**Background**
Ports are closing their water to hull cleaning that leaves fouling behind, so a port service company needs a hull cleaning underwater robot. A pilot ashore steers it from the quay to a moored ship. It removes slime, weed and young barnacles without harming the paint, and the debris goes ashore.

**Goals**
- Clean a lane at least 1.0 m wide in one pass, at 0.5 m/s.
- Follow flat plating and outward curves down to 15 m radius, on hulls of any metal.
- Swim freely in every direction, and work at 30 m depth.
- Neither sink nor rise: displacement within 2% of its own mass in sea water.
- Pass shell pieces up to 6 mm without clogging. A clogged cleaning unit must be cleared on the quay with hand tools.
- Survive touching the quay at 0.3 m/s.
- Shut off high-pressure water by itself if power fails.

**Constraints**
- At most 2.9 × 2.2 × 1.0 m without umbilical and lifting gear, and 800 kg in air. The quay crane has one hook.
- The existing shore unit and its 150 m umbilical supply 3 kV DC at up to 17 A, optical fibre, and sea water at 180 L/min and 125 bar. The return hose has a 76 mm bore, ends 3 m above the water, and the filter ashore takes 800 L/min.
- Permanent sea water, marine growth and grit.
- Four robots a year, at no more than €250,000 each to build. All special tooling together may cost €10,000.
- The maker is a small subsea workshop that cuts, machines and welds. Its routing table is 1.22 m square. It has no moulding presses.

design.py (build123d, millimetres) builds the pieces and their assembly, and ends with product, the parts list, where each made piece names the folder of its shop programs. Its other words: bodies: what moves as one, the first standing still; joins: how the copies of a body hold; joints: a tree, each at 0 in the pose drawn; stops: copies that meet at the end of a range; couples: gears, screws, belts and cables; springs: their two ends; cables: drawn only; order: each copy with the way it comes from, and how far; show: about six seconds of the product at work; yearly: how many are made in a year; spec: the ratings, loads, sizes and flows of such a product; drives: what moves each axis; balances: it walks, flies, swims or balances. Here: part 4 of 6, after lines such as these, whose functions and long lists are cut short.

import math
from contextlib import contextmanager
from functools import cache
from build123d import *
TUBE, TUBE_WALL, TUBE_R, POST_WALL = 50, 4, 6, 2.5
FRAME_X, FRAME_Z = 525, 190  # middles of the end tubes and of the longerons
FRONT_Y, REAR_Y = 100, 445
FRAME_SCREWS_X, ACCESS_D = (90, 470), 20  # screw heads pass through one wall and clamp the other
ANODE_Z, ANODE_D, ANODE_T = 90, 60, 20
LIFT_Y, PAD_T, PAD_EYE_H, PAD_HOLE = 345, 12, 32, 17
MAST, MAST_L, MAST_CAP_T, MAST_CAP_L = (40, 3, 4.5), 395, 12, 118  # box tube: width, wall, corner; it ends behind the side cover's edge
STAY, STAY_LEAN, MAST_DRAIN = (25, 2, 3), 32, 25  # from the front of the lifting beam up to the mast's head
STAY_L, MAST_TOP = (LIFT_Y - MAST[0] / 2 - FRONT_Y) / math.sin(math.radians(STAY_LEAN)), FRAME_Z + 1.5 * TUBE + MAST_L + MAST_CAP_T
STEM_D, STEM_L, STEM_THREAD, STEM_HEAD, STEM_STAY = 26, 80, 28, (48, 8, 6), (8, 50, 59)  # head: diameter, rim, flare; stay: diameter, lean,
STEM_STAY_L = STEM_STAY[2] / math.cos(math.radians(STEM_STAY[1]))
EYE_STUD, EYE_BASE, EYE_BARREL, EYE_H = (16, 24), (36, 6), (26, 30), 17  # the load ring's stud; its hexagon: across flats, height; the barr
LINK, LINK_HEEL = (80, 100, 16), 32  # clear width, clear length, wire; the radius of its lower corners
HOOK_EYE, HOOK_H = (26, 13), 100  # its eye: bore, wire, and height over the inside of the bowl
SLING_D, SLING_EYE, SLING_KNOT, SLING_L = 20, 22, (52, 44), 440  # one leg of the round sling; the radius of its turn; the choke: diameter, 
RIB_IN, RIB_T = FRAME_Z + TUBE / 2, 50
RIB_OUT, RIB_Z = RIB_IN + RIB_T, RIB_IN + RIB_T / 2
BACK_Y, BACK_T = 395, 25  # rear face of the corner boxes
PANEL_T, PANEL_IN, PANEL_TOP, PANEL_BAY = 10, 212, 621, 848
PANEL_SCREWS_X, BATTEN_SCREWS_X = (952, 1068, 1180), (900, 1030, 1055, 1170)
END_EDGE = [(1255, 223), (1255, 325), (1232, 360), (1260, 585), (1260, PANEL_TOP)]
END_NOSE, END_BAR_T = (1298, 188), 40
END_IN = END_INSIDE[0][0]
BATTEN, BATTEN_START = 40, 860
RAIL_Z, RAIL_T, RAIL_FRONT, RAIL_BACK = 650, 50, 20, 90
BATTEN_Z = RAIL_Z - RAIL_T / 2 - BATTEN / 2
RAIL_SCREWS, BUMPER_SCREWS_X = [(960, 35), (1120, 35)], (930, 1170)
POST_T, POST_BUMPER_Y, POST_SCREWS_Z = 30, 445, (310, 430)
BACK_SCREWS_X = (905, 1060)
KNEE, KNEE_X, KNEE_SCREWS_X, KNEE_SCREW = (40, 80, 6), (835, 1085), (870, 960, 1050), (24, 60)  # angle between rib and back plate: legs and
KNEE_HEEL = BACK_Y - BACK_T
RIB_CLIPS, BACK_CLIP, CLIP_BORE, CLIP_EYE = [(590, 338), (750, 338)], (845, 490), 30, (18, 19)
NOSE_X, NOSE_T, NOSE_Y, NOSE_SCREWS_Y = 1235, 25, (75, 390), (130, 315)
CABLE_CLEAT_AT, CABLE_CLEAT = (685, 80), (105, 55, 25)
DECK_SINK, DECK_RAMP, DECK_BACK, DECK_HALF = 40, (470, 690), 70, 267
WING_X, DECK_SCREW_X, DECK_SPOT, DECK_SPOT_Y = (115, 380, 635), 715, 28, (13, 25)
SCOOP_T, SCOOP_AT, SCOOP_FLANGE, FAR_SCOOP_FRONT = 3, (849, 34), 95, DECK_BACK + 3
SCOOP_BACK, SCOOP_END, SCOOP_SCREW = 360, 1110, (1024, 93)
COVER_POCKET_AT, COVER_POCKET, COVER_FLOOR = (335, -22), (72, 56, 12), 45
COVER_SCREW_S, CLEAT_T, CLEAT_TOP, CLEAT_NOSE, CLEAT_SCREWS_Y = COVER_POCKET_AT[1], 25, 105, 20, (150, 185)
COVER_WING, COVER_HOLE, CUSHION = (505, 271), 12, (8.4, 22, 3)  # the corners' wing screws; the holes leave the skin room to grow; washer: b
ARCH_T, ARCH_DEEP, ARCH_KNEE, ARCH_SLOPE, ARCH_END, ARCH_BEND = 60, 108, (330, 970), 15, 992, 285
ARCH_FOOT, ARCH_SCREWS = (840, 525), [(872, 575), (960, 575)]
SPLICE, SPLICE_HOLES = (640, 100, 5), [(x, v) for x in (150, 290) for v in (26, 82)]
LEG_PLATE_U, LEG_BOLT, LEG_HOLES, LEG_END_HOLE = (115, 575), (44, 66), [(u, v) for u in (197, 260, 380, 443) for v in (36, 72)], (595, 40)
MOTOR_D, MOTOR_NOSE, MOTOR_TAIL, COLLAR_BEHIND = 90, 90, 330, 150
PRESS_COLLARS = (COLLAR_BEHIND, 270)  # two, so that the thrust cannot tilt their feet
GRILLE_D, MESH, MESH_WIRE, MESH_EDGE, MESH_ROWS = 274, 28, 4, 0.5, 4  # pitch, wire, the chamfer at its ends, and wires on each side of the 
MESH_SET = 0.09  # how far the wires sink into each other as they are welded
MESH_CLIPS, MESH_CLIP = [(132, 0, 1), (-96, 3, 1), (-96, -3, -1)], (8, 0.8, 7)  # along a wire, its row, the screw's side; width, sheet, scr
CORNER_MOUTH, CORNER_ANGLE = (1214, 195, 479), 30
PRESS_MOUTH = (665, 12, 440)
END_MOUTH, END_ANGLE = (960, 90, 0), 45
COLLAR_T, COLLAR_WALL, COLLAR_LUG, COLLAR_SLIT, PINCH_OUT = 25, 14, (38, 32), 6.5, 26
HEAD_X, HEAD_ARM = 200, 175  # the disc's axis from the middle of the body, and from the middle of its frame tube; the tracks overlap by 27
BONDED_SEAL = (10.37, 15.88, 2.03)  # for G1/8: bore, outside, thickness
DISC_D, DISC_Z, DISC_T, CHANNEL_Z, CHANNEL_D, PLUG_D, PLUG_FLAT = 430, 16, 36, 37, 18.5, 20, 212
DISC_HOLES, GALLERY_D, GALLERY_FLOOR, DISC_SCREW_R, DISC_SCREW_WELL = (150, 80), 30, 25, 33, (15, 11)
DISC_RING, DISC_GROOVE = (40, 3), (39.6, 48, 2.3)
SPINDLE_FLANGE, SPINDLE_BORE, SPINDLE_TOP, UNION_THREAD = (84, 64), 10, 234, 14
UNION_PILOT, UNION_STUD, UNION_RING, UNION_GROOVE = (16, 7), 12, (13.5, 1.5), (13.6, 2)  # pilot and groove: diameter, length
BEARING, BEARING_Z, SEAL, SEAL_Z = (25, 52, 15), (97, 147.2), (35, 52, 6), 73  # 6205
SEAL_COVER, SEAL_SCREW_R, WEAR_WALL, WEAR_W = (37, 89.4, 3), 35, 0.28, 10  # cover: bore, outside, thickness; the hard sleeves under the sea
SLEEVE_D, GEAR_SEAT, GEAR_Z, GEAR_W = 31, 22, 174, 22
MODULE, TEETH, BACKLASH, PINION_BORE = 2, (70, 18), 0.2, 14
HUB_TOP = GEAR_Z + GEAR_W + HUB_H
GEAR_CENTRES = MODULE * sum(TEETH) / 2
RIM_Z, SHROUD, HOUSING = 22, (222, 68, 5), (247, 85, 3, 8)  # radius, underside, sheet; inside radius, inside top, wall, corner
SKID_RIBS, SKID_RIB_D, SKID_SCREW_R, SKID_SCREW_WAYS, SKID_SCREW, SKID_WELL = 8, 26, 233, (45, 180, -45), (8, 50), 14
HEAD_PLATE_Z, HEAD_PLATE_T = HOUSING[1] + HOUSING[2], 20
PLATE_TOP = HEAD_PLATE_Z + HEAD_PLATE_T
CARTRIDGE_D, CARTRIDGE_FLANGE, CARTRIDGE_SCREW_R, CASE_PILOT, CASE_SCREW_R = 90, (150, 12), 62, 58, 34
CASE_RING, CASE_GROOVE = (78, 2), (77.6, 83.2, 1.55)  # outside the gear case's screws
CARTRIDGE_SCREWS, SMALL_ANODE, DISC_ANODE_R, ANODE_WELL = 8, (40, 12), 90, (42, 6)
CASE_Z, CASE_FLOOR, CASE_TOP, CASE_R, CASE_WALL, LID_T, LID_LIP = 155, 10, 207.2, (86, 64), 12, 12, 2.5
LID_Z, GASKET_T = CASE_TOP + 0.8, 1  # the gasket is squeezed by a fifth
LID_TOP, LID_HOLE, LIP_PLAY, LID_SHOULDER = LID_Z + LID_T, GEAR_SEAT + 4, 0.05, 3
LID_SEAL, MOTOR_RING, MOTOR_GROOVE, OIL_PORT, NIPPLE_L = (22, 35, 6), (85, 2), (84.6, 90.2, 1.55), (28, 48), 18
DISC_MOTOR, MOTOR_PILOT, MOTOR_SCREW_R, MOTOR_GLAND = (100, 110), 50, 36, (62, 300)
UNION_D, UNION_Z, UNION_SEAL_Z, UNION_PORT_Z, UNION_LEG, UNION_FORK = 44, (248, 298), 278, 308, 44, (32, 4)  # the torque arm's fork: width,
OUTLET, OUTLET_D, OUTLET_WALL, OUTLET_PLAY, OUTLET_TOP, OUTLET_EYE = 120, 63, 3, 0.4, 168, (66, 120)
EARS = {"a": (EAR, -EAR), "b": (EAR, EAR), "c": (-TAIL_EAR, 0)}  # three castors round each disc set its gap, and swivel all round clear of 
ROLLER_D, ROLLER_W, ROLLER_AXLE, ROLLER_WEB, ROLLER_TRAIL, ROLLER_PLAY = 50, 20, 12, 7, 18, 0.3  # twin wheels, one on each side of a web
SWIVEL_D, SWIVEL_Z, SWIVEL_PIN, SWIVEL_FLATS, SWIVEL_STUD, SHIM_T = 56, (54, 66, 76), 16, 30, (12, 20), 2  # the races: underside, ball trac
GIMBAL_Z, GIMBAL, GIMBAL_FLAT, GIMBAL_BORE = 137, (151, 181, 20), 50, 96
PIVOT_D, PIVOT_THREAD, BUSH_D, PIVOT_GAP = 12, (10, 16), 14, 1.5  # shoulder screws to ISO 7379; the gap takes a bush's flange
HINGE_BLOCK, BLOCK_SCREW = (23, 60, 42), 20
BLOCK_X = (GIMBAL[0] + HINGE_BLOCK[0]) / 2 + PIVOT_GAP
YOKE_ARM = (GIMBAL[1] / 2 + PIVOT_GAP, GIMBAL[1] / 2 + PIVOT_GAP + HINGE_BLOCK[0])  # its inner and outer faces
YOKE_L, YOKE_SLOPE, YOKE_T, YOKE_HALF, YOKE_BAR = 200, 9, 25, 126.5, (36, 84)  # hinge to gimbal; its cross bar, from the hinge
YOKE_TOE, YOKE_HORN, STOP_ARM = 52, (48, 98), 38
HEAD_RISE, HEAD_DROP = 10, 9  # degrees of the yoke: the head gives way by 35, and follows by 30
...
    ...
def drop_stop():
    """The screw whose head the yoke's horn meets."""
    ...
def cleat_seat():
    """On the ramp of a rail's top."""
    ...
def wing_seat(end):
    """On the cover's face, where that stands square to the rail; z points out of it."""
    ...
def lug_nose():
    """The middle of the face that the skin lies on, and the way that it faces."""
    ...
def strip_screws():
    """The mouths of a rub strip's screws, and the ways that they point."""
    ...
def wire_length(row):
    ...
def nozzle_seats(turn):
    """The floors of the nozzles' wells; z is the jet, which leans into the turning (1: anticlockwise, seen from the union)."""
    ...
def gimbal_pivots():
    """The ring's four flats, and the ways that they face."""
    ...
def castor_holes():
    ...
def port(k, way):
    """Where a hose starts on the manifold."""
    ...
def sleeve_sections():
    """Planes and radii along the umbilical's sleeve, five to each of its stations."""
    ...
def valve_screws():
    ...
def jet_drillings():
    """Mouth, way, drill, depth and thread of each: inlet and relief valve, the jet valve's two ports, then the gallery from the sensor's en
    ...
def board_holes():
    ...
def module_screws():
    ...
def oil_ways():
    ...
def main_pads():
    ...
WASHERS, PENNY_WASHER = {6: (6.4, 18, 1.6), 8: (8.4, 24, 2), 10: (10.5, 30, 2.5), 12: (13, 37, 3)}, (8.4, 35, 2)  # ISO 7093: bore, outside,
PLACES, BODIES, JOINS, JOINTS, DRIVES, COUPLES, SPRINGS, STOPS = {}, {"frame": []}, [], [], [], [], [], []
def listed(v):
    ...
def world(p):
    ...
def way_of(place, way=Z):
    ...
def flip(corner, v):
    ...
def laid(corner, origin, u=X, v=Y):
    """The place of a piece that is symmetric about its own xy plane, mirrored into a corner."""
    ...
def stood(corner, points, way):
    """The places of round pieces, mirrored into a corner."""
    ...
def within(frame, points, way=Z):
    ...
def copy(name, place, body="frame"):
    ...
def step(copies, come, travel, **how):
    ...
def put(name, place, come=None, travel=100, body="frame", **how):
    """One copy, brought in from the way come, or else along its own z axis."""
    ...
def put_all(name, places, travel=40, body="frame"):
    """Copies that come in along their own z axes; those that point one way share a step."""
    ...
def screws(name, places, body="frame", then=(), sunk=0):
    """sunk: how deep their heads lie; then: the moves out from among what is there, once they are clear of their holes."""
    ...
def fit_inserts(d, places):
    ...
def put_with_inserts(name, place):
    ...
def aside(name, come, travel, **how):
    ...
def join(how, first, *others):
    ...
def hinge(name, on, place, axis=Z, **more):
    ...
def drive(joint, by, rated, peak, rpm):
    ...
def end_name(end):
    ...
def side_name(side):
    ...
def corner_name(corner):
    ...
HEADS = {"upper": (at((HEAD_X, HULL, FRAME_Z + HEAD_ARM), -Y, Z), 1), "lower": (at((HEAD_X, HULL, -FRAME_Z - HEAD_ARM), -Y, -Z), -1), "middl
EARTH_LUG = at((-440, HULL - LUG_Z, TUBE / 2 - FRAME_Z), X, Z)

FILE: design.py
FRAME_EARTH = EARTH_LUG * Pos(LUG_SCREWS[1], 0, PAD_T / 2)
STEM_TOP, STRAIN_EYE = Pos(0, LIFT_Y, MAST_TOP + STEM_L), at((0, FRONT_Y, TUBE / 2 - FRAME_Z + PAD_EYE_H), -X, -Y)


def fit_earth(seat):
    """A screw that holds nothing but one earth wire, on a bare seat that is greased afterwards."""
    put("Toothed washer M8", seat, travel=20)
    put("Earth terminal", seat * Pos(0, 0, TOOTHED_WASHER[2]), travel=20)
    screws("Cap screw M8x16", [seat * Pos(0, 0, TOOTHED_WASHER[2] + RING_TERMINAL[2])])


def weld_frame():
    """TIG welds, all round each tube's end."""
    middle, longerons = (FRONT_Y + REAR_Y) / 2, {}
    for side in (-1, 1):
        with aside(f"{side_name(side)} ladder", Z * side, 100):
            longerons[FRONT_Y, side] = put("Longeron", at((0, FRONT_Y, side * FRAME_Z), X, Z * side), -Y)
            posts = [put("Frame post", at((end * FRAME_X, middle, side * FRAME_Z), Y, X), Y) for end in (-1, 1)]
            longerons[REAR_Y, side] = put("Longeron", at((0, REAR_Y, side * FRAME_Z), X, Z * side), Y)
            for post in posts:
                join("weld", post, longerons[FRONT_Y, side], longerons[REAR_Y, side])
        if side < 0:
            spots = [*[(end * FRAME_X, y) for end in (-1, 1) for y in (FRONT_Y, REAR_Y)], (HEAD_ARM - HEAD_X, REAR_Y)]
            crossings = [(put("Cross tube", at((x, y, 0), Z, Y)), y) for x, y in spots]
    for tube, y in crossings:
        join("weld", tube, longerons[y, -1], longerons[y, 1])
    beam = put("Lifting beam", at((0, middle, RIB_Z), Y, Z), Z)
    mast, lean = put("Mast", at((0, LIFT_Y, RIB_OUT + MAST_L / 2), Z, Y)), Z.rotate(Axis.X, -STAY_LEAN)
    stay = put("Mast stay", at(Vector(0, FRONT_Y, RIB_OUT) + lean * STAY_L / 2, lean, lean.cross(X)), (Z - Y).normalized())
    join("weld", beam, longerons[FRONT_Y, 1], longerons[REAR_Y, 1], mast, stay)
    join("weld", mast, stay)
    cap, stem, lean = put("Mast cap", Pos(0, LIFT_Y, MAST_TOP - MAST_CAP_T)), put("Lifting stem", Pos(0, LIFT_Y, MAST_TOP)), Z.rotate(Axis.X, -STEM_STAY[1])
    join("weld", cap, mast, stem)
    join("weld", put("Stem stay", at(Vector(0, LIFT_Y - STEM_D / 2, MAST_TOP + STEM_STAY[2]) - lean * STEM_STAY_L / 2, lean, lean.cross(X)), -Y), cap, stem)
    join("weld", longerons[FRONT_Y, -1], put("Pad eye", STRAIN_EYE, Z))
    for (head, _), tube in zip(HEADS.values(), (longerons[REAR_Y, 1], longerons[REAR_Y, -1], crossings[-1][0])):
        for side in (-1, 1):  # a carrier, bolted between them, is their jig
            join("weld", put("Frame lug", head * at((TUBE_CORNER[0], side * (CARRIER_GAP / 2 + CARRIER_T + PAD_T / 2), LUG_Z), Y, -X), Y), tube)
    join("weld", put("Frame lug", EARTH_LUG, Y), longerons[REAR_Y, -1])
    fit_earth(FRAME_EARTH)
    spots = [Vector(end * FRAME_X, REAR_Y + TUBE / 2, side * ANODE_Z) for end, side in CORNERS]
    screws("Cap screw M8x35", [at(p - Y * TUBE_WALL, -Y) for p in spots], sunk=TUBE)
    put_all("Anode", [at(p, Y) for p in spots])
    put_all("Lock nut M8", [at(p + Y * ANODE_T, Y) for p in spots], 20)


def fit_collar(name, place, bore, come, travel):
    new = put(name, place, come, travel)
    screws("Cap screw M8x30, thread lock", within(place, [(bore / 2 + PINCH_OUT, COLLAR_LUG[1] / 2, 0)], Y))
    return new


def pod_port(end, cap, number=None):
    """On the near or far pod's inner (-1) or outer (1) cap; numbered from +y toward +z, or else the one in the middle."""
    u, v = (0, 0) if number is None else ring_of(SOCKET_R, 8, 22.5)[number]
    return at((end * (POD_X[end] + cap * (POD_L / 2 + CAP_T)), PLANT_Y + u, POD_Z + v), X * end * cap, Z)


POD_PORTS = {"Feed": [(1, -1, k) for k in (6, 7, None)], "Power": [*[(1, -1, k) for k in range(6)], *[(1, 1, k) for k in range(8)], (-1, -1, 4)],
             "Signal": [(-1, -1, k) for k in (0, 1, 2, 3, 5, 6)], "Fibre": [(-1, -1, 7)]}
POD_EARTHS, SADDLES = {}, {}


def saddle_at(x):
    return at((x, PLANT_Y, POD_Z), X, Y)


def build_tray(end, tray):
    """The far pod holds the two fuse boards, the near one the control board and the bought modules."""
    put("Tray", tray, X * end)
    screws("Button screw M4x10, thread lock", within(tray, [(TRAY[1] - TRAY_END, k * TRAY_SCREW[0], TRAY_SCREW[1]) for k in (-1, 1)], X))
    if end < 0:
        for name, (x, _, _) in MODULES.items():
            put(name, tray * at((x, 0, -TRAY[1] / 2), -Z, X))
        screws("Button screw M4x10, thread lock", within(tray, [(*p, TRAY[1] / 2) for p in module_screws()]))
    for k in (1, -1) if end > 0 else (1,):
        face = tray * at((k * BOARD_SHIFT, 0, k * TRAY[1] / 2), Z * k, X)
        put_all("Standoff", within(face, [(*p, 0) for p in board_holes()]), 12)
        put("Fuse board" if end > 0 else "Control board", face * Pos(0, 0, STANDOFF))
        screws("Cap screw M3x6", within(face, [(*p, STANDOFF + BOARD[2]) for p in board_holes()]))


def bond_cap(cap):
    """Earth and anode current cross the joint by a link on two screws of its own; toothed washers bite its bare seats, which are greased afterwards."""
    seat = cap * at((0, -POD_D / 2, 0), -Y, Z)
    eyes = lambda high: within(seat, [(x, 0, high) for x in (-CAP_SCREW, BOND_SCREW)])
    put_all("Toothed washer M5", eyes(0), 20)
    put("Bonding link", seat * Pos(0, 0, BOND_WASHER[2]), travel=20)
    screws("Button screw M5x8", eyes(BOND_WASHER[2] + BOND_LINK[1]))


def build_pod(end):
    """The tray is wired on its inner cap, in the open. The outer cap's long tails are led through the tube and plugged in before the tray goes in."""
    pod = at((end * POD_X[end], PLANT_Y, POD_Z), X * end, -Y)
    tube = put("Pod tube", pod)
    for way in (-1, 1):
        cap, blank = pod * at((0, 0, way * POD_L / 2), Z * way, X * way), end < 0 < way
        with aside(f"{end_name(end)} pod's {'inner' if way < 0 else 'outer'} cap", way_of(cap), POD_L):
            lid = put("Blank cap" if blank else "Pod cap", cap)
            for depth in CAP_GROOVES:
                put("Cap O-ring", cap * Pos(0, 0, -depth - CAP_GROOVE[1] / 2), in_place="opened")
            for kind, ports in POD_PORTS.items():
                put_all(f"{kind} socket", [pod_port(*p) for p in ports if p[:2] == (end, way)], 20)
            if way > 0 or end < 0:
                put("Plug" if way > 0 else "Depth sensor", pod_port(end, way))
            put("Pod anode", cap * Pos(*polar(*POD_ANODE_AT), CAP_T), travel=20)
            if not blank:
                POD_EARTHS[end, way] = cap * at((*POD_EARTH, -CAP_SPIGOT), -Z)
                screws("Button screw M5x8", [POD_EARTHS[end, way]])
            if way < 0:
                join("glue", lid, put("Leak probe", cap * at((0, end * PROBE_R, -CAP_SPIGOT), -Z, X)))
                build_tray(end, pod * at((0, 0, 0), Y, Z))
        screws("Button screw M5x12", [cap * at((*polar(POD_D / 2, a), -CAP_SCREW), (*polar(1, a), 0)) for a in (90, 210, 330)])
        bond_cap(cap)
    return tube


def fit_pod(end):
    """With the deck panels off, the umbilical held aside, its plugs drawn and two bands opened, a pod lifts out between longeron and pump, and is opened on the bench."""
    with aside(f"{end_name(end)} pod", Vector(0, *polar(1, POD_OUT)), 320):
        tube = build_pod(end)
    for x in COLLARS_X:
        band = put("Pod band", saddle_at(end * x) * Pos(0, 0, (COLLAR_T + SADDLE_LIP[1]) / 2), in_place="opened")
        join("clamp", band, tube, SADDLES[end * x])


def fit_anodes(places, body="frame"):
    """Their seats are left bare."""
    put_all("Small anode", places, 20, body)
    screws("Button screw M6x20", [place * Pos(0, 0, SMALL_ANODE[1]) for place in places], body)


def fit_clips(places):
    put_all("Cable clip", places)
    screws("Button screw M6x20", [place * Pos(0, 0, 3) for place in places])


def fit_transformer(corner):
    tank = at((0, 0, -RIB_OUT), -Z, -X)
    with aside("transformer", -Z, 100):
        put("Transformer", tank)
        put("Lower side float", tank * Pos(0, 0, TRANSFORMER_H + SLAB / 2))
        washered("Cap screw M10x130", within(tank, [(*p, TRANSFORMER_H + SLAB) for p in SIDE_FLOAT_SCREWS]))
        for p in TRANSFORMER_EARTHS:
            fit_earth(tank * at((*p, 2), -Z, X))
    screws("Button screw M8x70 with washer", stood(corner, [(*p, RIB_IN) for p in PLANT_SCREWS], -Z))


def fit_main_compensator():
    clip = at((BRACKET_CLIP[0], BRACKET_Y, BRACKET_CLIP[1]), -Y, -X)
    with aside("main compensator", Z, 100):
        put("Bay bracket", Location())
        put("Main compensator", Pos(MAIN_AT), Y)
        screws("Cap screw M8x16", within(Pos(MAIN_AT), [Vector(pad) - Y * BRACKET_T for pad in main_pads()], -Y))
        fit_clips([clip])
        put("Lock nut M6", clip * at((0, 0, -BRACKET_T), -Z), travel=20)
    put_all("Lock nut M12 with washer", [Pos(-x, y, RIB_OUT + BRACKET_T) for x, y in PLANT_BOLTS], 30)


def fit_rib(corner):
    with aside(f"{corner_name(corner)} rib", Z * corner[1], 400):
        put_with_inserts("Rib", laid(corner, (0, 0, RIB_Z)))
        fit_inserts(12, stood(corner, [(x, y, RIB_IN) for x in FRAME_SCREWS_X for y in (FRONT_Y, REAR_Y)], -Z))
        fit_inserts(10, stood(corner, [(*CORNER_FLOAT_SCREW, RIB_OUT)], Z))
        with aside(f"{corner_name(corner)} cover cleat", Z * corner[1], 100):
            put_with_inserts("Cover cleat", laid(corner, (COVER_POCKET_AT[0], 0, 0), Y, Z))
        screws("Button screw M8x70 with washer", stood(corner, [(COVER_POCKET_AT[0], y, RIB_IN) for y in CLEAT_SCREWS_Y], -Z))
        if corner in PRESS_CORNERS:
            fit_clips([at(flip(corner, (*p, RIB_OUT)), flip(corner, Z), flip(corner, X)) for p in RIB_CLIPS])
        if corner == (-1, -1):
            fit_transformer(corner)
        if corner == (1, 1):
            fit_jet_manifold()
        if corner[1] < 0:
            if corner in NEAR:
                put("Compensator", at(flip((corner[0], 1), COMPENSATOR_AT), Z, flip(corner, -END_WAY)))
            else:
                put("Upright compensator", at(Vector(*COMPENSATOR_AT[:2], -RIB_IN) + END_ACROSS * CANISTER_OUT, Z, -END_WAY))
            screws("Button screw M6x20", stood(corner, [(*p, RIB_IN - 4) for p in COMPENSATOR_SCREWS], -Z))
            put("Oil manifold", at(flip(corner, (*OIL_BLOCK_AT, RIB_OUT)), -Z, Y))
            screws("Button screw M6x20", stood(corner, [(*p, RIB_OUT + 4) for p in OIL_BLOCK_SCREWS], Z))
            SADDLES.update({x: put("Pod saddle", saddle_at(x), Z) for x in (corner[0] * x for x in COLLARS_X)})
            screws("Button screw M8x65 with washer", stood(corner, [(*p, RIB_OUT) for p in PLANT_FEET], Z))
    for y, out in ((FRONT_Y, -Y), (REAR_Y, Y)):
        screws("Cap screw M12x35", stood(corner, [(x, y, RIB_IN - TUBE_WALL) for x in FRAME_SCREWS_X], -Z), then=[out * 200], sunk=TUBE - TUBE_WALL)
    if corner in NEAR:
        screws("Cap screw M12x80", stood(corner, [(*p, RIB_IN - TUBE_WALL) for p in PLANT_BOLTS], -Z), then=[Y * 200], sunk=TUBE - TUBE_WALL)


JET = Pos(sum(COLLARS_X) / 2, PLANT_SCREWS[1][1], RIB_IN)
JET_INLET, JET_RELIEF, _, _, JET_SENSOR, *JET_TAILS = [JET * at(mouth, -way, X if way == Z else -Z) for mouth, way, *_ in jet_drillings()]
JET_VALVE = JET * at((VALVE_X, 0, -JET_BLOCK[1]), -Z, -X)


def fit_jet_manifold():
    with aside("jet manifold", -Z, 100):
        put("Jet manifold", JET)
        put_all("Hose tail", JET_TAILS, 20)
        put("Whip end", JET_INLET)
        put("Relief valve", JET_RELIEF)
        put_all("Valve O-ring", within(JET_VALVE, [(k * VALVE_PORT[0], 0, VALVE_GROOVE[2] / 2) for k in (-1, 1)]))
        put("Jet valve", JET_VALVE)
        screws("Cap screw M8x30, thread lock", within(JET_VALVE, [(*p, VALVE_BASE[2]) for p in valve_screws()]))
        put("Pressure sensor", JET_SENSOR)
        fit_anodes([JET * at(JET_ANODE, Y)])
    screws("Button screw M8x70 with washer", [Pos(x, JET.position.Y, RIB_OUT) for x in COLLARS_X])


def clamp_hose(band, place, hose, stub, body="frame"):
    join("clamp", hose, stub, put(band, place, body=body, in_place="opened"))


PUMP = Pos(0, PLANT_Y, PUMP_Z)


def fit_pump():
    with aside("pump", None, 0, path=[[0, 0, -55], [0, -420, 0]]):
        pump = copy("Suction pump", PUMP)
        step([pump, copy("Impeller", PUMP, "impeller")], Z, 100)
        for x in COLLARS_X:
            join("clamp", pump, fit_collar("Pump collar", at((x, PLANT_Y, PUMP_Z), -X, Y), PUMP_D, X, 320))
    screws("Button screw M8x70 with washer", [Pos(*p, RIB_OUT) for p in PLANT_FEET])
    hinge("impeller", "frame", PUMP, X)
    drive("impeller", [pump, "Impeller-1"], 18, 24, 2900)
    with aside("suction manifold", -X, 520):  # hot-gas welds
        pipe = put("Manifold pipe", PUMP)
        join("weld", pipe, put("Manifold end", PUMP * at((MANIFOLD_X[1], 0, 0), -X)))
        for k, way in STUBS.values():
            join("weld", pipe, put("Manifold stub", PUMP * at((PORTS_X[k], 0, 0), way)))
    clamp_hose("Manifold clamp", PUMP * at((MANIFOLD_X[0] - 20, 0, 0), X, -Y), pipe, pump)


THRUSTERS = {}


def fit_grille(name, place):
    rows = range(-MESH_ROWS, MESH_ROWS + 1)
    layer = lambda across, along, z: dict(zip(rows, [copy(f"Grille wire {wire_length(row)}", place * at(across * row * MESH + Z * z, along, Z)) for row in rows]))
    with aside(f"{name}'s grille", way_of(place), 40):
        under, over = layer(X, Y, MESH_WIRE / 2), layer(Y, -X, 1.5 * MESH_WIRE - MESH_SET)
        for wires in (under, over):
            step(wires.values(), way_of(place), 20)
    join("weld", under[0], *over.values())
    join("weld", over[0], *[under[row] for row in rows if row])
    clips = put_all("Mesh clip", [place * at((row * MESH, y, 0), Z, Y * -side) for y, row, side in MESH_CLIPS], 20)
    for clip, (_, row, _) in zip(clips, MESH_CLIPS):
        join("clamp", clip, under[row])
    screws("Button screw M4x10, thread lock", within(place, [(*p, MESH_CLIP[1]) for p in GRILLE_SCREWS]))


def build_thruster(name, mount, mouth, way, across, legs, hand, collars=(COLLAR_BEHIND,)):
    """A thruster in its collar or strut, with its grille. across: the way of the collar's lug; legs: that of its y axis."""
    place = THRUSTERS[name] = at(mouth, way, across)
    thruster, propeller = copy(f"{hand} thruster", place), copy(f"{hand} propeller", place, name)
    step([thruster, propeller], way, 100)
    for behind in collars:
        join("clamp", thruster, fit_collar(mount, at(mouth - way * behind, across.cross(legs), across), MOTOR_D, -way, 220))
    fit_grille(name, place)
    hinge(name, "frame", place)
    drive(name, [thruster, propeller], 18, 27, 1600)  # 500 N of thrust


def hand_of(corner):
    return "Right" if corner[0] * corner[1] > 0 else "Left"


def put_handed(name, corner, come):
    """A piece that is drawn in the far upper corner, or its mirror image, turned into a corner."""
    return put(name if hand_of(corner) == "Right" else f"Left {name.lower()}", Rot(0, 90 * (1 - corner[1]), 0), come)

def fit_back(corner):
    with aside(f"{corner_name(corner)} back plate", Z * corner[1], 100):
        put_with_inserts("Back plate", laid(corner, (0, BACK_Y - BACK_T / 2, 0), X, Z))
        fit_inserts(10, stood(corner, [(x, BACK_Y, z) for x, z in HULL_FLOAT_SCREWS], Y))
    screws("Button screw M8x70 with washer", stood(corner, [(x, BACK_Y - BACK_T / 2, RIB_IN) for x in BACK_SCREWS_X], -Z))
    put("Knee", laid(corner, (sum(KNEE_X) / 2, KNEE_HEEL, RIB_OUT), -Y, Z), Z * corner[1], 400)
    for screw, (y, z), way, grip in (("M8x70", (KNEE_HEEL - KNEE_SCREW[0], RIB_IN), Z, RIB_T), ("M8x45", (BACK_Y, RIB_OUT + KNEE_SCREW[1]), -Y, BACK_T)):
        screws(f"Button screw {screw} with washer", stood(corner, [(x, y, z) for x in KNEE_SCREWS_X], -way))
        put_all("Lock nut M8", stood(corner, [Vector(x, y, z) + way * (grip + KNEE[2]) for x in KNEE_SCREWS_X], way), 20)
    fit_clips([at(flip(corner, (BACK_CLIP[0], KNEE_HEEL, BACK_CLIP[1])), -Y, flip(corner, Z))])
    put("Rear post", laid(corner, (END_IN + POST_T / 2, 0, 0), Y, Z), X * corner[0])
    screws("Button screw M8x55 with washer", stood(corner, [(END_IN + POST_T, BACK_Y - BACK_T / 2, z) for z in POST_SCREWS_Z], X))
    if corner in PRESS_CORNERS:
        name = f"{corner_name(corner)} press-on propeller"
        with aside(name, Z * corner[1], 300):
            build_thruster(name, "Press-on collar", flip(corner, PRESS_MOUTH), -Y, flip(corner, X), flip(corner, Z), hand_of(corner), PRESS_COLLARS)
        screws("Button screw M8x70 with washer", stood(corner, [(*p, RIB_IN) for p in PRESS_FEET], -Z))


def nutted(places):
    put_all("Washer M10", places, 45)
    put_all("Lock nut M10", [place * Pos(0, 0, WASHERS[10][2]) for place in places], 45)


def fit_end(end):
    upper, lower = (end, 1), (end, -1)
    heights = [(2 * layer + 1) * RIB_IN / WEDGE_LAYERS - RIB_IN for layer in range(WEDGE_LAYERS)]
    for z in (heights[0], heights[-1]):
        put("Wedge float", laid(upper, (0, 0, z)), path=[[0, 0, -math.copysign(10, z)], [0, 430, 0]])
    for z in heights[1:-1]:
        put("Wedge float", laid(upper, (0, 0, z)), Y, 430)
    put_all("Rod M10x560", stood(upper, [(*p, 280) for p in WEDGE_RODS], Z), 560)
    nutted([place for corner in (upper, lower) for place in stood(corner, [(*p, RIB_OUT) for p in WEDGE_RODS], Z)])
    put(f"{end_name(end).title()} scoop", at(flip(upper, (*SCOOP_AT, 0)), flip(upper, -END_WAY), flip(upper, END_ACROSS)), flip(upper, END_WAY), 500)
    for corner in (upper, lower):
        screws("Button screw M6x20", stood(corner, [(*SCOOP_SCREW, RIB_IN - SCOOP_T)], -Z))
    name = f"{end_name(end)} end propeller"
    with aside(name, flip(upper, END_WAY), 500):
        build_thruster(name, "End strut", flip(upper, END_MOUTH), flip(upper, END_WAY), flip(upper, END_ACROSS), Z, hand_of(upper))
    for corner in (upper, lower):
        screws("Button screw M8x70 with washer", stood(corner, [(*p, RIB_OUT) for p in END_FEET], Z))
    if end < 0:
        with aside("nose plate", -X, 100):
            put_with_inserts("Nose plate", at((-NOSE_X, 0, 0), X, Y))
        for corner in NEAR:
            screws("Sunk screw M8x70", stood(corner, [(NOSE_X, y, RIB_OUT) for y in NOSE_SCREWS_Y], Z))
    put("End bar", laid(upper, (0, PANEL_T + END_BAR_T / 2, 0), X, Z), X * end)
    screws("Button screw M8x55 with washer", stood(upper, [(END_EDGE[0][0], PANEL_T + END_BAR_T / 2, k * RIB_Z) for k in (-1, 1)], X))


def bolt_arch(screw, corner, points, grip, d=8):
    screws(screw, stood(corner, points, -Y))
    put_all(f"Lock nut M{d} with washer", stood(corner, [Vector(p) + Y * grip for p in points], Y), 30)


def fit_arch(side):
    middle, face, plated = BACK_Y + ARCH_T / 2, BACK_Y - SPLICE[2], SPLICE[2] + ARCH_T
    with aside(f"{side_name(side)} arch", Y, 200):
        for end in (-1, 1):
            put_with_inserts("Arch half", laid((end, side), (0, middle, 0), X, Z))
            fit_inserts(10, stood((end, side), [(OUTRIGGER_AT[0] + u, BACK_Y + ARCH_T, OUTRIGGER_AT[1] + v) for u, v in castor_holes()], Y))
        put("Splice plate", laid((1, side), (0, BACK_Y - SPLICE[2] / 2, ARCH_KNEE[1] - ARCH_DEEP / 2), X, Z), -Y)
        bolt_arch("Button screw M8x80", (1, side), [(k * x, face, ARCH_KNEE[1] - v) for x, v in SPLICE_HOLES for k in (-1, 1)], plated)
        along, down = (Vector(way.X, 0, way.Y) for way in (LEG_PLANE.x_dir, LEG_PLANE.y_dir))
        knee = Vector(ARCH_KNEE[0], face, ARCH_KNEE[1])
        put("Leg plate", laid((1, side), knee + down * ARCH_DEEP / 2 + Y * SPLICE[2] / 2, along, down), -Y)
        bolt_arch("Button screw M8x80", (1, side), [knee + along * u + down * v for u, v in LEG_HOLES], plated)
        for end in (-1, 1):
            bolt_arch("Button screw M8x80 with washer", (end, side), [knee + along * LEG_BOLT[0] + down * LEG_BOLT[1] + Y * SPLICE[2]], ARCH_T)
        strip = laid((1, side), (0, middle, 0), X, Z)
        put("Rub strip", strip, Z * side)
        screws("Sunk screw M8x50", [strip * at(mouth, -way) for mouth, way in strip_screws()])
    for end in (-1, 1):
        bolt_arch("Cap screw M12x110 with washer", (end, side), [(x, BACK_Y - BACK_T, z) for x, z in ARCH_SCREWS], BACK_T + ARCH_T, 12)
        fit_outrigger((end, side))


def fit_outrigger(corner):
    """It meets the hull after 0.6 degrees of roll, long before any float does."""
    name, plate = f"{corner_name(corner)} outrigger wheel", at(flip(corner, (OUTRIGGER_AT[0], BACK_Y + ARCH_T, OUTRIGGER_AT[1])), -Y, X)
    axle = plate * at((0, 0, OUTRIGGER_D / 2 - OUTRIGGER_H), Y)
    step([copy("Outrigger", plate), copy("Outrigger wheel", axle, name)], Y, 100)
    screws("Cap screw M10x25", within(plate, [(*p, -CASTOR_PLATE[2]) for p in castor_holes()], -Z))
    hinge(name, "frame", axle)


def washered(screw, places, washer="Washer M10", thick=WASHERS[10][2]):
    """Screws with a loose large washer under each head."""
    put_all(washer, places, 15)
    screws(screw, [place * Pos(0, 0, thick) for place in places])


def fit_corner(corner):
    out, along = Z * corner[1], X * corner[0]
    with aside(f"{corner_name(corner)} corner float", out, 400):
        join("glue", put("Corner float", at((0, CORNER_MOUTH[1], 0), out, along)), put_handed("Flow fairing", corner, along))
    washered("Cap screw M10x130", stood(corner, [(*CORNER_FLOAT_SCREW, RIB_OUT + SLAB)], Z))
    tank = stood(corner, [(TANK_AT[0], BACK_Y - BACK_T, TANK_AT[1])], -Y)[0]
    lid = tank * at((0, 0, 2 * TANK_CAP + TANK_L), -Z)
    with aside(f"{corner_name(corner)} trim tank", -Y, 380):  # hot-gas welds
        base, tube = put("Tank base", tank), put("Tank tube", tank)
        join("weld", tube, base, put("Tank lid", lid, -Y))
        put("Fill plug", lid * at((0, 0, 0), -Z))
    washered("Cap screw M10x45", stood(corner, [(TANK_AT[0], BACK_Y, TANK_AT[1])], Y))
    name = f"{corner_name(corner)} corner propeller"
    with aside(name, out, 420):
        build_thruster(name, "Corner strut", flip(corner, CORNER_MOUTH), flip(corner, CORNER_WAY), flip(corner, CORNER_ACROSS), -Y, hand_of(corner))
    screws("Button screw M8x45 with washer", stood(corner, [(x, BACK_Y, z) for x, z in CORNER_FEET], Y))
    with aside(f"{corner_name(corner)} batten", -Y, 100):
        put_with_inserts("Batten", laid(corner, (0, PANEL_T + BATTEN / 2, BATTEN_Z)))
        fit_inserts(8, [*stood(corner, [(x, PANEL_T, BATTEN_Z) for x in BATTEN_SCREWS_X], -Y), *stood(corner, [(*p, BATTEN_Z + BATTEN / 2) for p in RAIL_SCREWS], Z)])
    screws("Button screw M8x55 with washer", stood(corner, [(END_EDGE[-1][0], PANEL_T + END_BAR_T / 2, BATTEN_Z)], X))
    with aside(f"{corner_name(corner)} rail", out, 100):
        put_with_inserts("Bumper", laid(corner, (0, 0, RAIL_Z)))
        put_handed("Rail", corner, out)
        screws("Button screw M8x90 with washer", stood(corner, [(x, RAIL_BACK, RAIL_Z) for x in BUMPER_SCREWS_X], Y))
        (nose, way), seat = lug_nose(), cleat_seat()
        fit_inserts(8, stood(corner, [nose], way))
        if corner == CORNERS[0]:
            fit_inserts(8, stood(corner, [seat.origin], seat.z_dir))
            put("Cable cleat", laid(corner, seat.origin, seat.x_dir, seat.z_dir), out)
            screws("Button screw M8x70 with washer", stood(corner, [seat.origin + seat.z_dir * CABLE_CLEAT[1]], seat.z_dir))
    screws("Button screw M8x70 with washer", stood(corner, [(*p, RAIL_Z + RAIL_T / 2) for p in RAIL_SCREWS], Z))
    screws("Button screw M8x55 with washer", stood(corner, [(END_IN, POST_BUMPER_Y, RAIL_Z)], -X))
    put("Lamp", at(flip(corner, (LAMP_SCREWS_X[0], BACK_Y + LAMP[0] / 2 + 6, RIB_Z)), Y, along))
    screws("Cap screw M8x20", stood(corner, [(x, BACK_Y + 4, RIB_Z) for x in LAMP_SCREWS_X], Y))
    foam = "Far hull float" if corner in FAR else "Hull float" if corner in PRESS_CORNERS else "Bay float"
    for layer in range(HULL_FLOAT_LAYERS):
        put(foam, laid(corner, (0, BACK_Y + (layer + 0.5) * HULL_FLOAT_T, 0), X, Z), Y, 270)
    washered("Cap screw M10x240", stood(corner, [(x, BACK_Y + HULL_FLOAT_LAYERS * HULL_FLOAT_T, z) for x, z in HULL_FLOAT_SCREWS], Y))


def fit_wheels(end):
    """Fixed wheels at the near end, castors at the far end. The encoder reads the lower fixed wheel, which two of the three press-on thrusters keep on the hull."""
    beam = at((end * WHEEL_X, BACK_Y + BEAM_T / 2, 0), Y, X * end)
    with aside(f"{end_name(end)} wheel beam", Y, 300):
        put("Wheel beam", beam)
        put("Camera", beam * Pos(0, 0, BEAM_T / 2 + CAMERA[0] / 2 + 6))
        screws("Button screw M6x20", within(beam, [(0, k * CAMERA_FEET, BEAM_T / 2 + 4) for k in (-1, 1)]))
        for side in (-1, 1):
            name, plate = f"{corner_name((end, side))} wheel", at((end * WHEEL_X, BACK_Y + BEAM_T, side * WHEEL_Z), -Y, X)
            axle = plate * at((-CASTOR_TRAIL if end > 0 else 0, 0, WHEEL_D / 2 - CASTOR_H), Y)
            fit_inserts(10, within(plate, castor_holes(), -Z))
            if end > 0:
                swivel = f"{side_name(side)} castor"
                step([copy("Castor plate", plate), copy("Castor fork", plate, swivel), copy("Castor wheel", axle, name)], Y, 100)
                hinge(swivel, "frame", plate)
                hinge(name, swivel, axle)
            else:
                fork, wheel = copy("Fixed castor", plate), copy("Fixed wheel", axle, name)
                step([fork, wheel], Y, 100)
                hinge(name, "frame", axle)
                if side < 0:
                    put("Wheel encoder", plate * at((0, WHEEL_W / 2 + 9, WHEEL_D / 2 - CASTOR_H + ENCODER_R), Y))
            screws("Cap screw M10x25", within(plate, [(*p, -CASTOR_PLATE[2]) for p in castor_holes()], -Z))
    for side in (-1, 1):
        screws("Button screw M8x55 with washer", stood((end, side), [(x, BACK_Y + BEAM_T, RIB_Z) for x in BEAM_SCREWS_X], Y))


def handed(name, piece):
    """The middle disc turns against the other two."""
    return f"Left {piece.lower()}" if name == "middle" else piece


def build_spindle(name, head):
    """The bearing cartridge: both inner rings are clamped, through the sleeve, by the lock nut."""
    body, disc, up = f"{name} head", f"{name} disc", way_of(head)
    housing = put("Bearing housing", head, body=body)
    for z in BEARING_Z:
        outer = copy("Bearing outer ring", head * Pos(0, 0, z), body)
        step([outer, copy("Bearing inner ring", head * Pos(0, 0, z), disc)], up, 80)
        join("press", outer, housing)
        if z == BEARING_Z[0]:
            put("Bearing sleeve", head, body=disc)
            put("Bearing spacer", head, body=body)
    join("press", housing, put("Shaft seal", head * Pos(0, 0, SEAL_Z), -up, 30, body))
    put("Seal cover", head, -up, 30, body)
    screws("Button screw M4x10, thread lock", within(head, [(*p, SEAL_Z - SEAL_COVER[2]) for p in ring_of(SEAL_SCREW_R, 4)], -Z), body)
    with aside(f"{name} shaft", -up, 180):
        spindle = put(handed(name, "Spindle"), head, body=disc)
        join("press", spindle, put("V-ring", head * Pos(0, 0, SPINDLE_FLANGE[1]), up, 180, disc), put("Shaft wear sleeve", head * Pos(0, 0, SEAL_Z - 1), up, 180, disc))
    put("Spindle nut", head * Pos(0, 0, BEARING_Z[1] + BEARING[2]), body=disc)
    return spindle


def build_disc(name, head, turn):
    disc, up, seats = f"{name} disc", way_of(head), [head * seat for seat in nozzle_seats(turn)]
    put("Disc O-ring", head * Pos(0, 0, DISC_Z + DISC_T - DISC_GROOVE[2] + DISC_RING[1] / 2 - 0.35), -up, 30, disc)
    with aside(disc, -up, 80):
        put(handed(name, "Jet disc"), head, body=disc)
        put_all("Plug", [head * at((*polar(PLUG_FLAT, a), CHANNEL_Z), (*polar(1, a), 0)) for a in range(0, 360, 90)], 20, disc)
        put_all("Nozzle seal", seats, 20, disc)
        put_all("Nozzle", [seat * Pos(0, 0, BONDED_SEAL[2]) for seat in seats], 25, disc)
        fit_anodes(within(head, [(*p, DISC_Z + DISC_T - ANODE_WELL[1]) for p in ring_of(DISC_ANODE_R, 2, 45)]), disc)
    screws("Cap screw M8x35, thread lock", within(head, [(*p, DISC_Z + DISC_SCREW_WELL[1]) for p in ring_of(DISC_SCREW_R, 4, 45)], -Z), disc)


def build_gearing(name, head, spindle):
    body, disc, pinion, up = f"{name} head", f"{name} disc", f"{name} pinion", way_of(head)
    motor = head * Pos(GEAR_CENTRES, 0, 0)
    keyed = lambda seat, deep, top: at((seat / 2 - deep, 0, (GEAR_Z + top) / 2), X, Z)
    put("Wheel key", head * keyed(GEAR_SEAT, 3.5, HUB_TOP), travel=10, body=disc)
    wheel = put("Gear wheel", head, travel=80, body=disc)
    put("Wheel circlip", head * Pos(0, 0, HUB_TOP + 0.1), body=disc, in_place="opened")
    join("press", spindle, put("Lid wear sleeve", head * Pos(0, 0, LID_Z), up, 40, disc))
    put("Gear gasket", head * Pos(0, 0, CASE_TOP), body=body)
    with aside(f"{name} gear lid", up, 80):
        lid = put("Gear lid", head, body=body)
        join("press", lid, put("Lid seal", head * at((0, 0, LID_TOP - LID_SHOULDER), -Z), -up, 30, body))
        put("Buffer", head * Pos(0, -UNION_LEG, LID_TOP), body=body)
        put("Oil nipple", head * Pos(*OIL_PORT, LID_TOP), body=body)
        put("Motor O-ring", motor * Pos(0, 0, LID_TOP - MOTOR_GROOVE[2] / 2), body=body)
        stator, shaft = copy("Disc motor", motor, body), copy("Motor shaft", motor * Rot(0, 0, 180 / TEETH[1]), pinion)
        step([stator, shaft], up, 80)
        screws("Cap screw M6x25, thread lock", within(head, [(*p, LID_Z - LID_LIP) for p in MOTOR_SCREWS], -Z), body)
        motor *= Rot(0, 0, 180 / TEETH[1])
        put("Pinion key", motor * keyed(PINION_BORE, 3, GEAR_Z + GEAR_W), travel=10, body=pinion)
        gear_ = put("Pinion", motor, -up, 40, pinion)
        put("Pinion circlip", motor * Pos(0, 0, GEAR_Z - 2.05), body=pinion, in_place="opened")
    screws("Cap screw M6x25, thread lock", within(head, [(*p, LID_TOP) for p in LID_SCREWS]), body)
    with aside(f"{name} union", up, 40):
        step([copy(handed(name, "Rotary union"), head, body), copy(handed(name, "Union rotor"), head, disc)], up, 40)
        put("Union O-ring", head * Pos(0, 0, SPINDLE_TOP - UNION_PILOT[1] / 2), body=disc, in_place="opened")
    hinge(disc, body, head)
    hinge(pinion, body, motor)
    COUPLES.append({"follows": pinion, "drive": disc, "ratio": -TEETH[0] / TEETH[1], "between": [gear_, wheel]})
    drive(disc, [stator, shaft], 30, 45, 800)  # water, jets and seals ask for 29 N m at 800 rpm and 125 bar


def build_rollers(name, head):
    """Twin-wheel swivel castors, which follow the robot through turns and sideways.

    Under the heads' 6 to 11 kN all nine roll with 0.2 to 0.35 kN and swing round from rest with 0.35 to 0.65 kN; the side thrust is 1 kN.
    """
    body, down = f"{name} head", way_of(head, -Z)
    for letter, (x, y) in EARS.items():
        swivel, ear = f"{name} swivel {letter}", at((head * Pos(x, y)).position, -down, X)
        put("Roller shim", ear, down, body=body)
        castor = [copy("Roller swivel", ear, body), copy("Roller fork", ear, swivel)]
        hinge(swivel, body, ear * Pos(0, 0, SWIVEL_Z[1]))
        for number, side in enumerate((-1, 1), 1):
            roller, hub = f"{name} roller {letter}{number}", ear * at((-ROLLER_TRAIL, side * ((ROLLER_WEB + ROLLER_W) / 2 + ROLLER_PLAY), ROLLER_D / 2), Y)
            castor.append(copy("Roller", hub, roller))
            hinge(roller, swivel, hub)
        step(castor, down, 60)


def limited(name, on, place, axis, *ends):
    """A hinge between two stops; each end is its angle and the two copies that meet there."""
    hinge(name, on, place, axis, range=[round(angle, 2) for angle, *_ in ends])
    STOPS.extend({"joint": name, "at": round(angle, 2), "between": pair} for angle, *pair in ends)


def tilt_to(below, reach):
    """How far the head plate tilts about the gimbal until it meets a corner of the yoke."""
    return math.degrees(math.asin((GIMBAL_Z - PLATE_TOP) / math.hypot(below, reach)) - math.atan2(below, reach))


def fit_suspension(name, head):
    """The springs are squeezed in a vice until the stop screws are in."""
    body, frame, half = f"{name} yoke", head * YOKE, CARRIER_GAP / 2
    pair = lambda u, y, w, way: [frame * at((u, k * y, w), Y * k * way) for k in (-1, 1)]
    seats = lambda w, way=Z: within(frame, [(*p, w) for p in SPRING_SEATS], way)
    down, (u, w) = way_of(frame, -Z), drop_stop()
    with aside(f"{name} suspension", way_of(head, -Z), 300):
        join("press", put("Head carrier", frame), *put_all("Hinge bush", pair(0, half, 0, -1), 15))
        posts = put_all("Stop post", seats(BRIDGE_H, -Z), 25)
        put_all("Lock nut M8", seats(BRIDGE_H + CARRIER_T), 20)
        for foot, top in zip(seats(YOKE_T / 2), seats(BRIDGE_H)):
            SPRINGS.append({"copy": put("Head spring", foot, down, 150), "from": [body, world(foot.position)], "to": ["frame", world(top.position)]})
        with aside(body, down, 100):
            yoke = put("Head yoke", frame, body=body)
            join("press", yoke, *put_all("Gimbal bush", pair(YOKE_L, YOKE_ARM[0], 0, -1), 30, body))
            buffers = put_all("Buffer", seats(YOKE_T / 2), 20, body)
        screws("Shoulder screw 12x10", pair(0, YOKE_HALF, 0, 1), body, sunk=PIVOT_THREAD[1])
        stops = screws("Cap screw M8x20", pair(u, half, w, -1))
        put_all("Lock nut M8", pair(u, half + CARRIER_T, w, 1), 20)
    for k in (-1, 1):
        screws("Cap screw M8x16", within(head, [(TUBE_CORNER[0] - x, k * half, LUG_Z) for x in LUG_SCREWS], Y * -k), then=[way_of(head, -X) * 60], sunk=10)
    limited(body, "frame", frame, Y, (-HEAD_RISE, posts[0], buffers[0]), (HEAD_DROP, stops[0], yoke))
    return yoke


def fit_head(name):
    """The head stands on its own three castors, and hangs in a gimbal at the end of a sprung yoke."""
    (head, side), body = HEADS[name], f"{name} head"
    up, centre, gimbal, cuff_name = way_of(head), head * Pos(0, 0, GIMBAL_Z), f"{name} gimbal", "Stretch hose cuff" if name == "middle" else "Hose cuff"
    yoke, pivots = fit_suspension(name, head), [centre * at(*pivot) for pivot in gimbal_pivots()]
    with aside(body, -up, 340):
        plate = put("Head plate", head * at((0, 0, HEAD_PLATE_Z + HEAD_PLATE_T / 2), Z * side, X), body=body)
        build_rollers(name, head)
        with aside(f"{name} spindle", up, 120):
            spindle = build_spindle(name, head)
        with aside(f"{name} housing", -up, 180):  # welded from inside
            housing = put("Head housing", head * Rot(0, 0, 45 * (side - 1)), body=body)
            stub = put("Outlet stub", head * Pos(OUTLET, side * OUTLET, 0), body=body)
            join("weld", housing, stub)
        put("Shroud spacer", head, -up, body=body)
        put("Shroud", head, -up, body=body)
        screws("Cap screw M6x50 with washer, thread lock", within(head, [(*p, SHROUD[1]) for p in ring_of(CARTRIDGE_SCREW_R, CARTRIDGE_SCREWS)], -Z), body)
        build_disc(name, head, -1 if name == "middle" else 1)
        put("Skid ring", head, -up, body=body)
        screws("Shoulder screw 8x50", within(head, [(*p, HOUSING[1]) for p in SKID_SCREWS], -Z), body, sunk=SKID_SCREW[1])
        put("Gimbal ring", centre, body=gimbal)
        for k in (-1, 1):
            with aside(f"{name} {'inner' if k < 0 else 'outer'} hinge block", up, 130):
                block = put("Hinge block", centre * Pos(k * BLOCK_X, 0, 0), body=body)
                join("press", block, put("Gimbal bush", centre * at((k * (BLOCK_X - HINGE_BLOCK[0] / 2), 0, 0), X * -k), body=body))
        screws("Button screw M8x60, thread lock", within(head, [(j * BLOCK_X, k * BLOCK_SCREW, PLATE_TOP + HINGE_BLOCK[2]) for j in (-1, 1) for k in (-1, 1)]), body)
        screws("Shoulder screw 12x25", pivots[:2], gimbal, sunk=PIVOT_THREAD[1])
        fit_anodes([head * Pos(OUTLET, -side * OUTLET, PLATE_TOP)], body)
        put("Case O-ring", head * Pos(0, 0, CASE_Z + CASE_GROOVE[2] / 2), body=body)
        put("Gear case", head, body=body)
        screws("Cap screw M6x20, thread lock", within(head, [(*p, CASE_Z + CASE_FLOOR) for p in ring_of(CASE_SCREW_R, 4, 45)]), body)
        build_gearing(name, head, spindle)
        join("clamp", put("Skirt", head, -up, 60, body), put("Skirt clamp", head * Pos(0, 0, SKIRT_BAND_Z), body=body, in_place="opened"))
        cuff = head * Pos(OUTLET, side * OUTLET, OUTLET_TOP - HOSE_CUFF)
        clamp_hose("Hose clamp", cuff * Pos(0, 0, HOSE_CUFF / 2), put(cuff_name, cuff, travel=60, body=body), stub, body)
    if name == "middle":  # its pivots are brought in from the near end, between transformer and compensator
        for pivot in pivots[2:]:
            screws("Shoulder screw 12x25", [pivot], gimbal, then=[X * -300, Y * 250], sunk=80)
    else:
        screws("Shoulder screw 12x25", pivots[2:], gimbal, sunk=PIVOT_THREAD[1])
    lean = tilt_to(GIMBAL_Z - (YOKE * Pos(YOKE_L + YOKE_TOE, 0, -YOKE_T / 2)).position.Z, YOKE_ARM[1])
    limited(gimbal, f"{name} yoke", centre, Y, (YOKE_SLOPE - tilt_to(YOKE_T / 2, YOKE_TOE), yoke, plate), (YOKE_SLOPE + tilt_to(YOKE_T / 2, YOKE_L - YOKE_BAR[0]), yoke, plate))
    limited(body, gimbal, centre, X, (-lean, yoke, plate), (lean, yoke, plate))
    k, way = STUBS[name]
    hose_ = put(cuff_name, at(port(k, way), way), in_place="threaded") if name == "middle" else put(f"{name.title()} hose", Location(), in_place="threaded")
    clamp_hose("Hose clamp", at(port(k, way) + way * HOSE_CUFF / 2, way, -X), hose_, f"Manifold stub-{list(STUBS).index(name) + 1}")


def fit_tackle():
    """The link swings in its eye from upright to square off the deck, over the cover's edge."""
    pivot = STEM_TOP * Pos(0, 0, EYE_H)
    bowl = pivot * Pos(0, 0, LINK[2] / 2 + LINK[1] - 0.2)
    turn = bowl * Pos(0, 0, HOOK_H + (HOOK_EYE[0] - SLING_D) / 2 + SLING_EYE - 0.05)
    eye, link, hook, sling = copy("Lifting eye", STEM_TOP), copy("Master link", pivot, "tackle"), copy("Hook", bowl, "tackle"), copy("Sling", turn, "tackle")
    step([eye, link, hook, copy("Hook latch", bowl, "tackle"), sling], Z, 100)
    join("linked", link, hook)
    join("linked", hook, sling)
    hinge("tackle", "frame", pivot, X, slack=True)


def fit_trawl_float():
    put(f"Rod M16x{BALL_ROD}", Pos(BALL_AT[0], BALL_AT[1], RIB_IN + 10 + BALL_ROD))
    put("Lock nut M16", at(Vector(BALL_AT) - Z * BALL_D / 2, -Z), Z, 230)
    put("Trawl float", Pos(BALL_AT), travel=220)
    put("Lock nut M16", Pos(Vector(BALL_AT) + Z * BALL_D / 2), travel=30)


def plug_in():
    """Each plug passes over a frame tube, and is then pushed home."""
    for (end, cap), out in {(-1, -1): [X * 80, Y * -400], (1, -1): [X * -30, Y * -400], (1, 1): [X * 100, Y * 500]}.items():
        plugs = [copy(f"{kind} plug", pod_port(*p)) for kind, ports in POD_PORTS.items() for p in ports if p[:2] == (end, cap)]
        step(plugs, None, 0, path=[listed(move) for move in (X * end * cap * 13, Z * 9, *out)])
    put("Umbilical plug", PLACES["Transformer"][0] * at((*TRANSFORMER_GLANDS[0], 2), -Z), travel=100)


def close_up():
    for corner in CORNERS:
        put("Corner panel", laid(corner, (0, PANEL_T / 2, 0), X, Z), -Y)
        screws("Button screw M8x30 with washer, thread lock", stood(corner, [*[(x, 0, RIB_Z) for x in PANEL_SCREWS_X], *[(x, 0, BATTEN_Z) for x in BATTEN_SCREWS_X], *[(x, 0, z) for x, z in CORNER_FEET]], -Y))
    for side in (1, -1):
        cover = Rot(0, 90 * (1 - side), 0) * Location(COVER_PLANE)
        with aside(f"{side_name(side)} side cover", way_of(cover), 150):
            join("glue", put("Cover core", cover), put("Side cover", cover, travel=150))
        wings = [cover * wing_seat(end) * Pos(0, 0, -0.3) for end in (-1, 1)]
        washered("Wing screw M8x25", wings, "Cushion washer", CUSHION[2])
        washered("Cap screw M8x20", within(cover, [(k * COVER_POCKET_AT[0], COVER_SCREW_S, -COVER_FLOOR) for k in (-1, 1)]), "Cover washer", PENNY_WASHER[2])
    for end in (-1, 1):
        put(f"{end_name(end).title()} deck panel", Location(), -Y, 150)
        spots = lambda points: [at((end * x, y, side * RIB_Z), -Y, Z) for side in (-1, 1) for x, y in points]
        screws("Wing screw M8x50", spots([(x, DECK_SINK) for x in WING_X[:2]]))
        screws("Wing screw M8x80", spots([(WING_X[2], DECK_SPOT_Y[0])]))
        screws("Button screw M8x70 with washer", spots([(DECK_SCREW_X, DECK_SPOT_Y[1])]))

def fit_umbilical():
    discharge = put("Discharge hose", Location(), in_place="threaded")
    bands = [put("Discharge clamp", at((DISCHARGE_AT[0], DISCHARGE_END + share * HOSE_CUFF, DISCHARGE_AT[1]), Y, Z), in_place="opened") for share in (0.25, 0.75)]
    join("clamp", discharge, "Suction pump-1", *bands)
    tie = put("Hose tie", Location(sleeve_sections()[STRAP_AT][0]), in_place="tied")
    sleeve = put("Umbilical sleeve", Location(), in_place="tied")
    strap = put("Sleeve strap", Location(sleeve_sections()[STRAP_AT][0]), in_place="tied")
    join("tie", strap, sleeve)
    join("tie", tie, discharge)
    join("sew", tie, sleeve)


weld_frame()
fit_rib(UPPER[1])
fit_pump()
for each in (UPPER[0], *LOWER):
    fit_rib(each)
fit_main_compensator()
for each in (-1, 1):
    fit_pod(each)
plug_in()
for each in CORNERS:
    fit_back(each)
for each in (-1, 1):
    fit_end(each)
for each in (1, -1):
    fit_arch(each)
for each in CORNERS:
    fit_corner(each)
for each in (-1, 1):
    fit_wheels(each)
for each in HEADS:
    fit_head(each)
fit_tackle()
fit_trawl_float()
close_up()
fit_umbilical()


# ---------------------------------------------------------------- cables and hoses but where they leave the covers; each end is a place whose z axis points along the cable

YELLOW_CABLE, BLACK_CABLE, TAN_RUN, EARTH_WIRE = "#d9b515 plastic", "black rubber", "#a67c4e plastic", "#3f8f3a plastic"
CABLES, VALVE_COIL, ENCODER = [], JET_VALVE * at((VALVE_GLAND[0], 0, VALVE_GLAND[1]), X, Y), PLACES["Wheel encoder"][0]


def pod_plug(end, cap, number=None):
    return pod_port(end, cap, number) * Pos(0, 0, MATED_L)


def earth_terminal(number):
    """The frame's, then the two on the transformer's tank."""
    return PLACES["Earth terminal"][number] * Pos(TERMINAL_BARREL[0], 0, TERMINAL_BARREL[2])


def transformer_oil():
    return PLACES["Transformer"][0] * at((TRANSFORMER_PORT[0], TRANSFORMER_Y[0] - GLAND_L, TRANSFORMER_PORT[1]), -Y)


def gland(number):
    return PLACES["Transformer"][0] * at((*TRANSFORMER_GLANDS[number], 2), -Z)


def tail(name):
    return THRUSTERS[f"{name} propeller"] * at((0, 0, -MOTOR_TAIL), -Z, X)


def disc_motor(name):
    return HEADS[name][0] * at((GEAR_CENTRES + MOTOR_GLAND[0], 0, MOTOR_GLAND[1]), X)


def union(name):
    return HEADS[name][0] * Pos(0, 0, UNION_PORT_Z)


def cuff(name):
    return HEADS[name][0] * Pos(OUTLET, HEADS[name][1] * OUTLET, OUTLET_TOP)


def lamp(corner, entry):
    return PLACES["Lamp"][CORNERS.index(corner)] * at((LAMP[2] - GLAND_L, 3 * entry, 0), -X)


def camera(end):
    return PLACES["Camera"][end > 0] * at((CAMERA[2] - GLAND_L, 0, 0), -X)


def compensator(name, entry):
    if name == "far":
        return PLACES["Upright compensator"][0] * Pos(-3.5 * entry, 0, CANISTER[1] + GLAND_L)
    return PLACES["Compensator"][0] * at((COMPENSATOR[1] / 2 + GLAND_L, 0, 3.5 * entry), X)


def oil_way(end, number):
    return PLACES["Oil manifold"][end > 0] * Pos(oil_ways()[number]) * Pos(0, 0, GLAND_L)


def thruster_oil(name):
    return tail(name) * Pos(0, 22, -6)


def head_oil(name):
    return HEADS[name][0] * Pos(*OIL_PORT, LID_TOP + NIPPLE_L)


def in_sleeve(angle):
    """Places along the sleeve, beside the discharge hose, from the shore's end to the deck."""
    return [Location(plane) * at(polar(radius - 21, angle), -Z) for plane, radius in sleeve_sections()[::-5]]


def lay(d, finish, first, last, points, body="frame"):
    """Between its ends the cable follows the circle through each point and its two neighbours."""
    spots = [first.position, *map(Vector, points), last.position]
    ways = [way_of(first), *[(b - a) * ((c - b).length / (b - a).length) + (c - b) * ((b - a).length / (c - b).length) for a, b, c in zip(spots, spots[1:], spots[2:])], -way_of(last)]
    CABLES.append({"d": d, "finish": finish, "through": [[body if spot is spots[-1] else "frame", world(spot), listed(way.normalized())] for spot, way in zip(spots, ways)]})


def from_shore(d, finish, angle, last, points):
    first, *rest = in_sleeve(angle)
    lay(d, finish, first, last, [*[place.position for place in rest], *points])


lay(HOSE_D, TAN_RUN, at(UPPER_HOSE[-1], X), cuff("upper"), [(-131, 281, 437), (-34, 261, 429), (60, 311, 455)], "upper head")
lay(HOSE_D, TAN_RUN, at(LOWER_HOSE[-1], LOWER_HOSE_END), cuff("lower"), [(82, 325, -545)], "lower head")
# The middle head's stretch hose is 185 long as drawn, and works like a bellows between 130 and 230
lay(HOSE_D, TAN_RUN, at(port(1, MIDDLE_PORT) + MIDDLE_PORT * HOSE_CUFF, MIDDLE_PORT), cuff("middle"), [], "middle head")
# Umbilical, then jet water: a whip of DN16 from the umbilical's DN25 core, and DN10 thermoplastic hoses to the heads
from_shore(24, YELLOW_CABLE, 140, gland(0) * Pos(0, 0, UMBILICAL_PLUG[1]), [(-116, 88, -39), (-103, 161, -21), (-97, 236, -24), (-96, 304, -56), (-99, 352, -114)])
from_shore(24, BLACK_CABLE, 310, JET_INLET * Pos(0, 0, WHIP_END_L), [(-60, 120, -62), (-76, 236, -11), (-88, 278, 16), (-26, 368, 159)])
lay(16, BLACK_CABLE, JET_TAILS[0] * Pos(0, 0, TAIL_L), union("upper"), [(237, 240, 190), (222, 192, 280), (205, 255, 355)], "upper head")
lay(16, BLACK_CABLE, JET_TAILS[1] * Pos(0, 0, TAIL_L), union("lower"), [(276, 367, 36), (266, 381, -39), (264, 327, -162), (254, 260, -215), (227, 227, -302), (203, 288, -361)], "lower head")
lay(16, BLACK_CABLE, JET_TAILS[2] * Pos(0, 0, TAIL_L), union("middle"), [(193, 381, 65), (89, 408, 12), (-42, 364, 36), (-64, 301, 43), (-79, 274, 36), (-162, 255, 10), (-185, 274, 4)], "middle head")
# 300 V: two feeds, the link to the control pod, then the outputs of the power pod's inner cap
lay(13, YELLOW_CABLE, gland(1), pod_plug(1, -1, 7), [])
lay(13, YELLOW_CABLE, gland(2), pod_plug(1, -1, 6), [])
lay(8, YELLOW_CABLE, pod_plug(1, -1, 4), pod_plug(-1, -1, 4), [(15, 160, -143)])
lay(11, YELLOW_CABLE, pod_plug(1, -1, 1), tail("near upper corner"),
    [(-60, 149, -13), (-71, 154, 139), (-108, 193, 266), (-201, 257, 335), (-283, 308, 375), (-328, 346, 377), (-345, 374, 335), (-317, 365, 292), (-249, 314, 313), (-221, 264, 439), (-225, 257, 574),
     (-287, 260, 668), (-439, 260, 734), (-600, 235, 768), (-741, 212, 736)])
lay(11, YELLOW_CABLE, pod_plug(1, -1, 0), disc_motor("middle"),
    [(-1, 266, -100), (-104, 316, -101), (-170, 321, -71), (-212, 343, -53), (-293, 329, -77), (-356, 334, -94), (-399, 349, -47)], "middle head")
lay(11, YELLOW_CABLE, pod_plug(1, -1, 5), tail("near lower corner"),
    [(-126, 286, -195), (-418, 303, -224), (-481, 313, -267), (-587, 340, -280), (-735, 342, -283), (-808, 343, -297), (-851, 350, -433), (-843, 336, -582), (-867, 229, -665)])
lay(11, YELLOW_CABLE, pod_plug(1, -1, 3), tail("near lower press-on"),
    [(-20, 146, -142), (-158, 148, -191), (-192, 158, -202), (-247, 182, -245), (-271, 196, -265), (-361, 246, -272), (-452, 310, -273), (-526, 313, -304), (-603, 336, -292), (-633, 347, -294),
     (-676, 385, -317), (-680, 405, -357), (-668, 376, -429)])
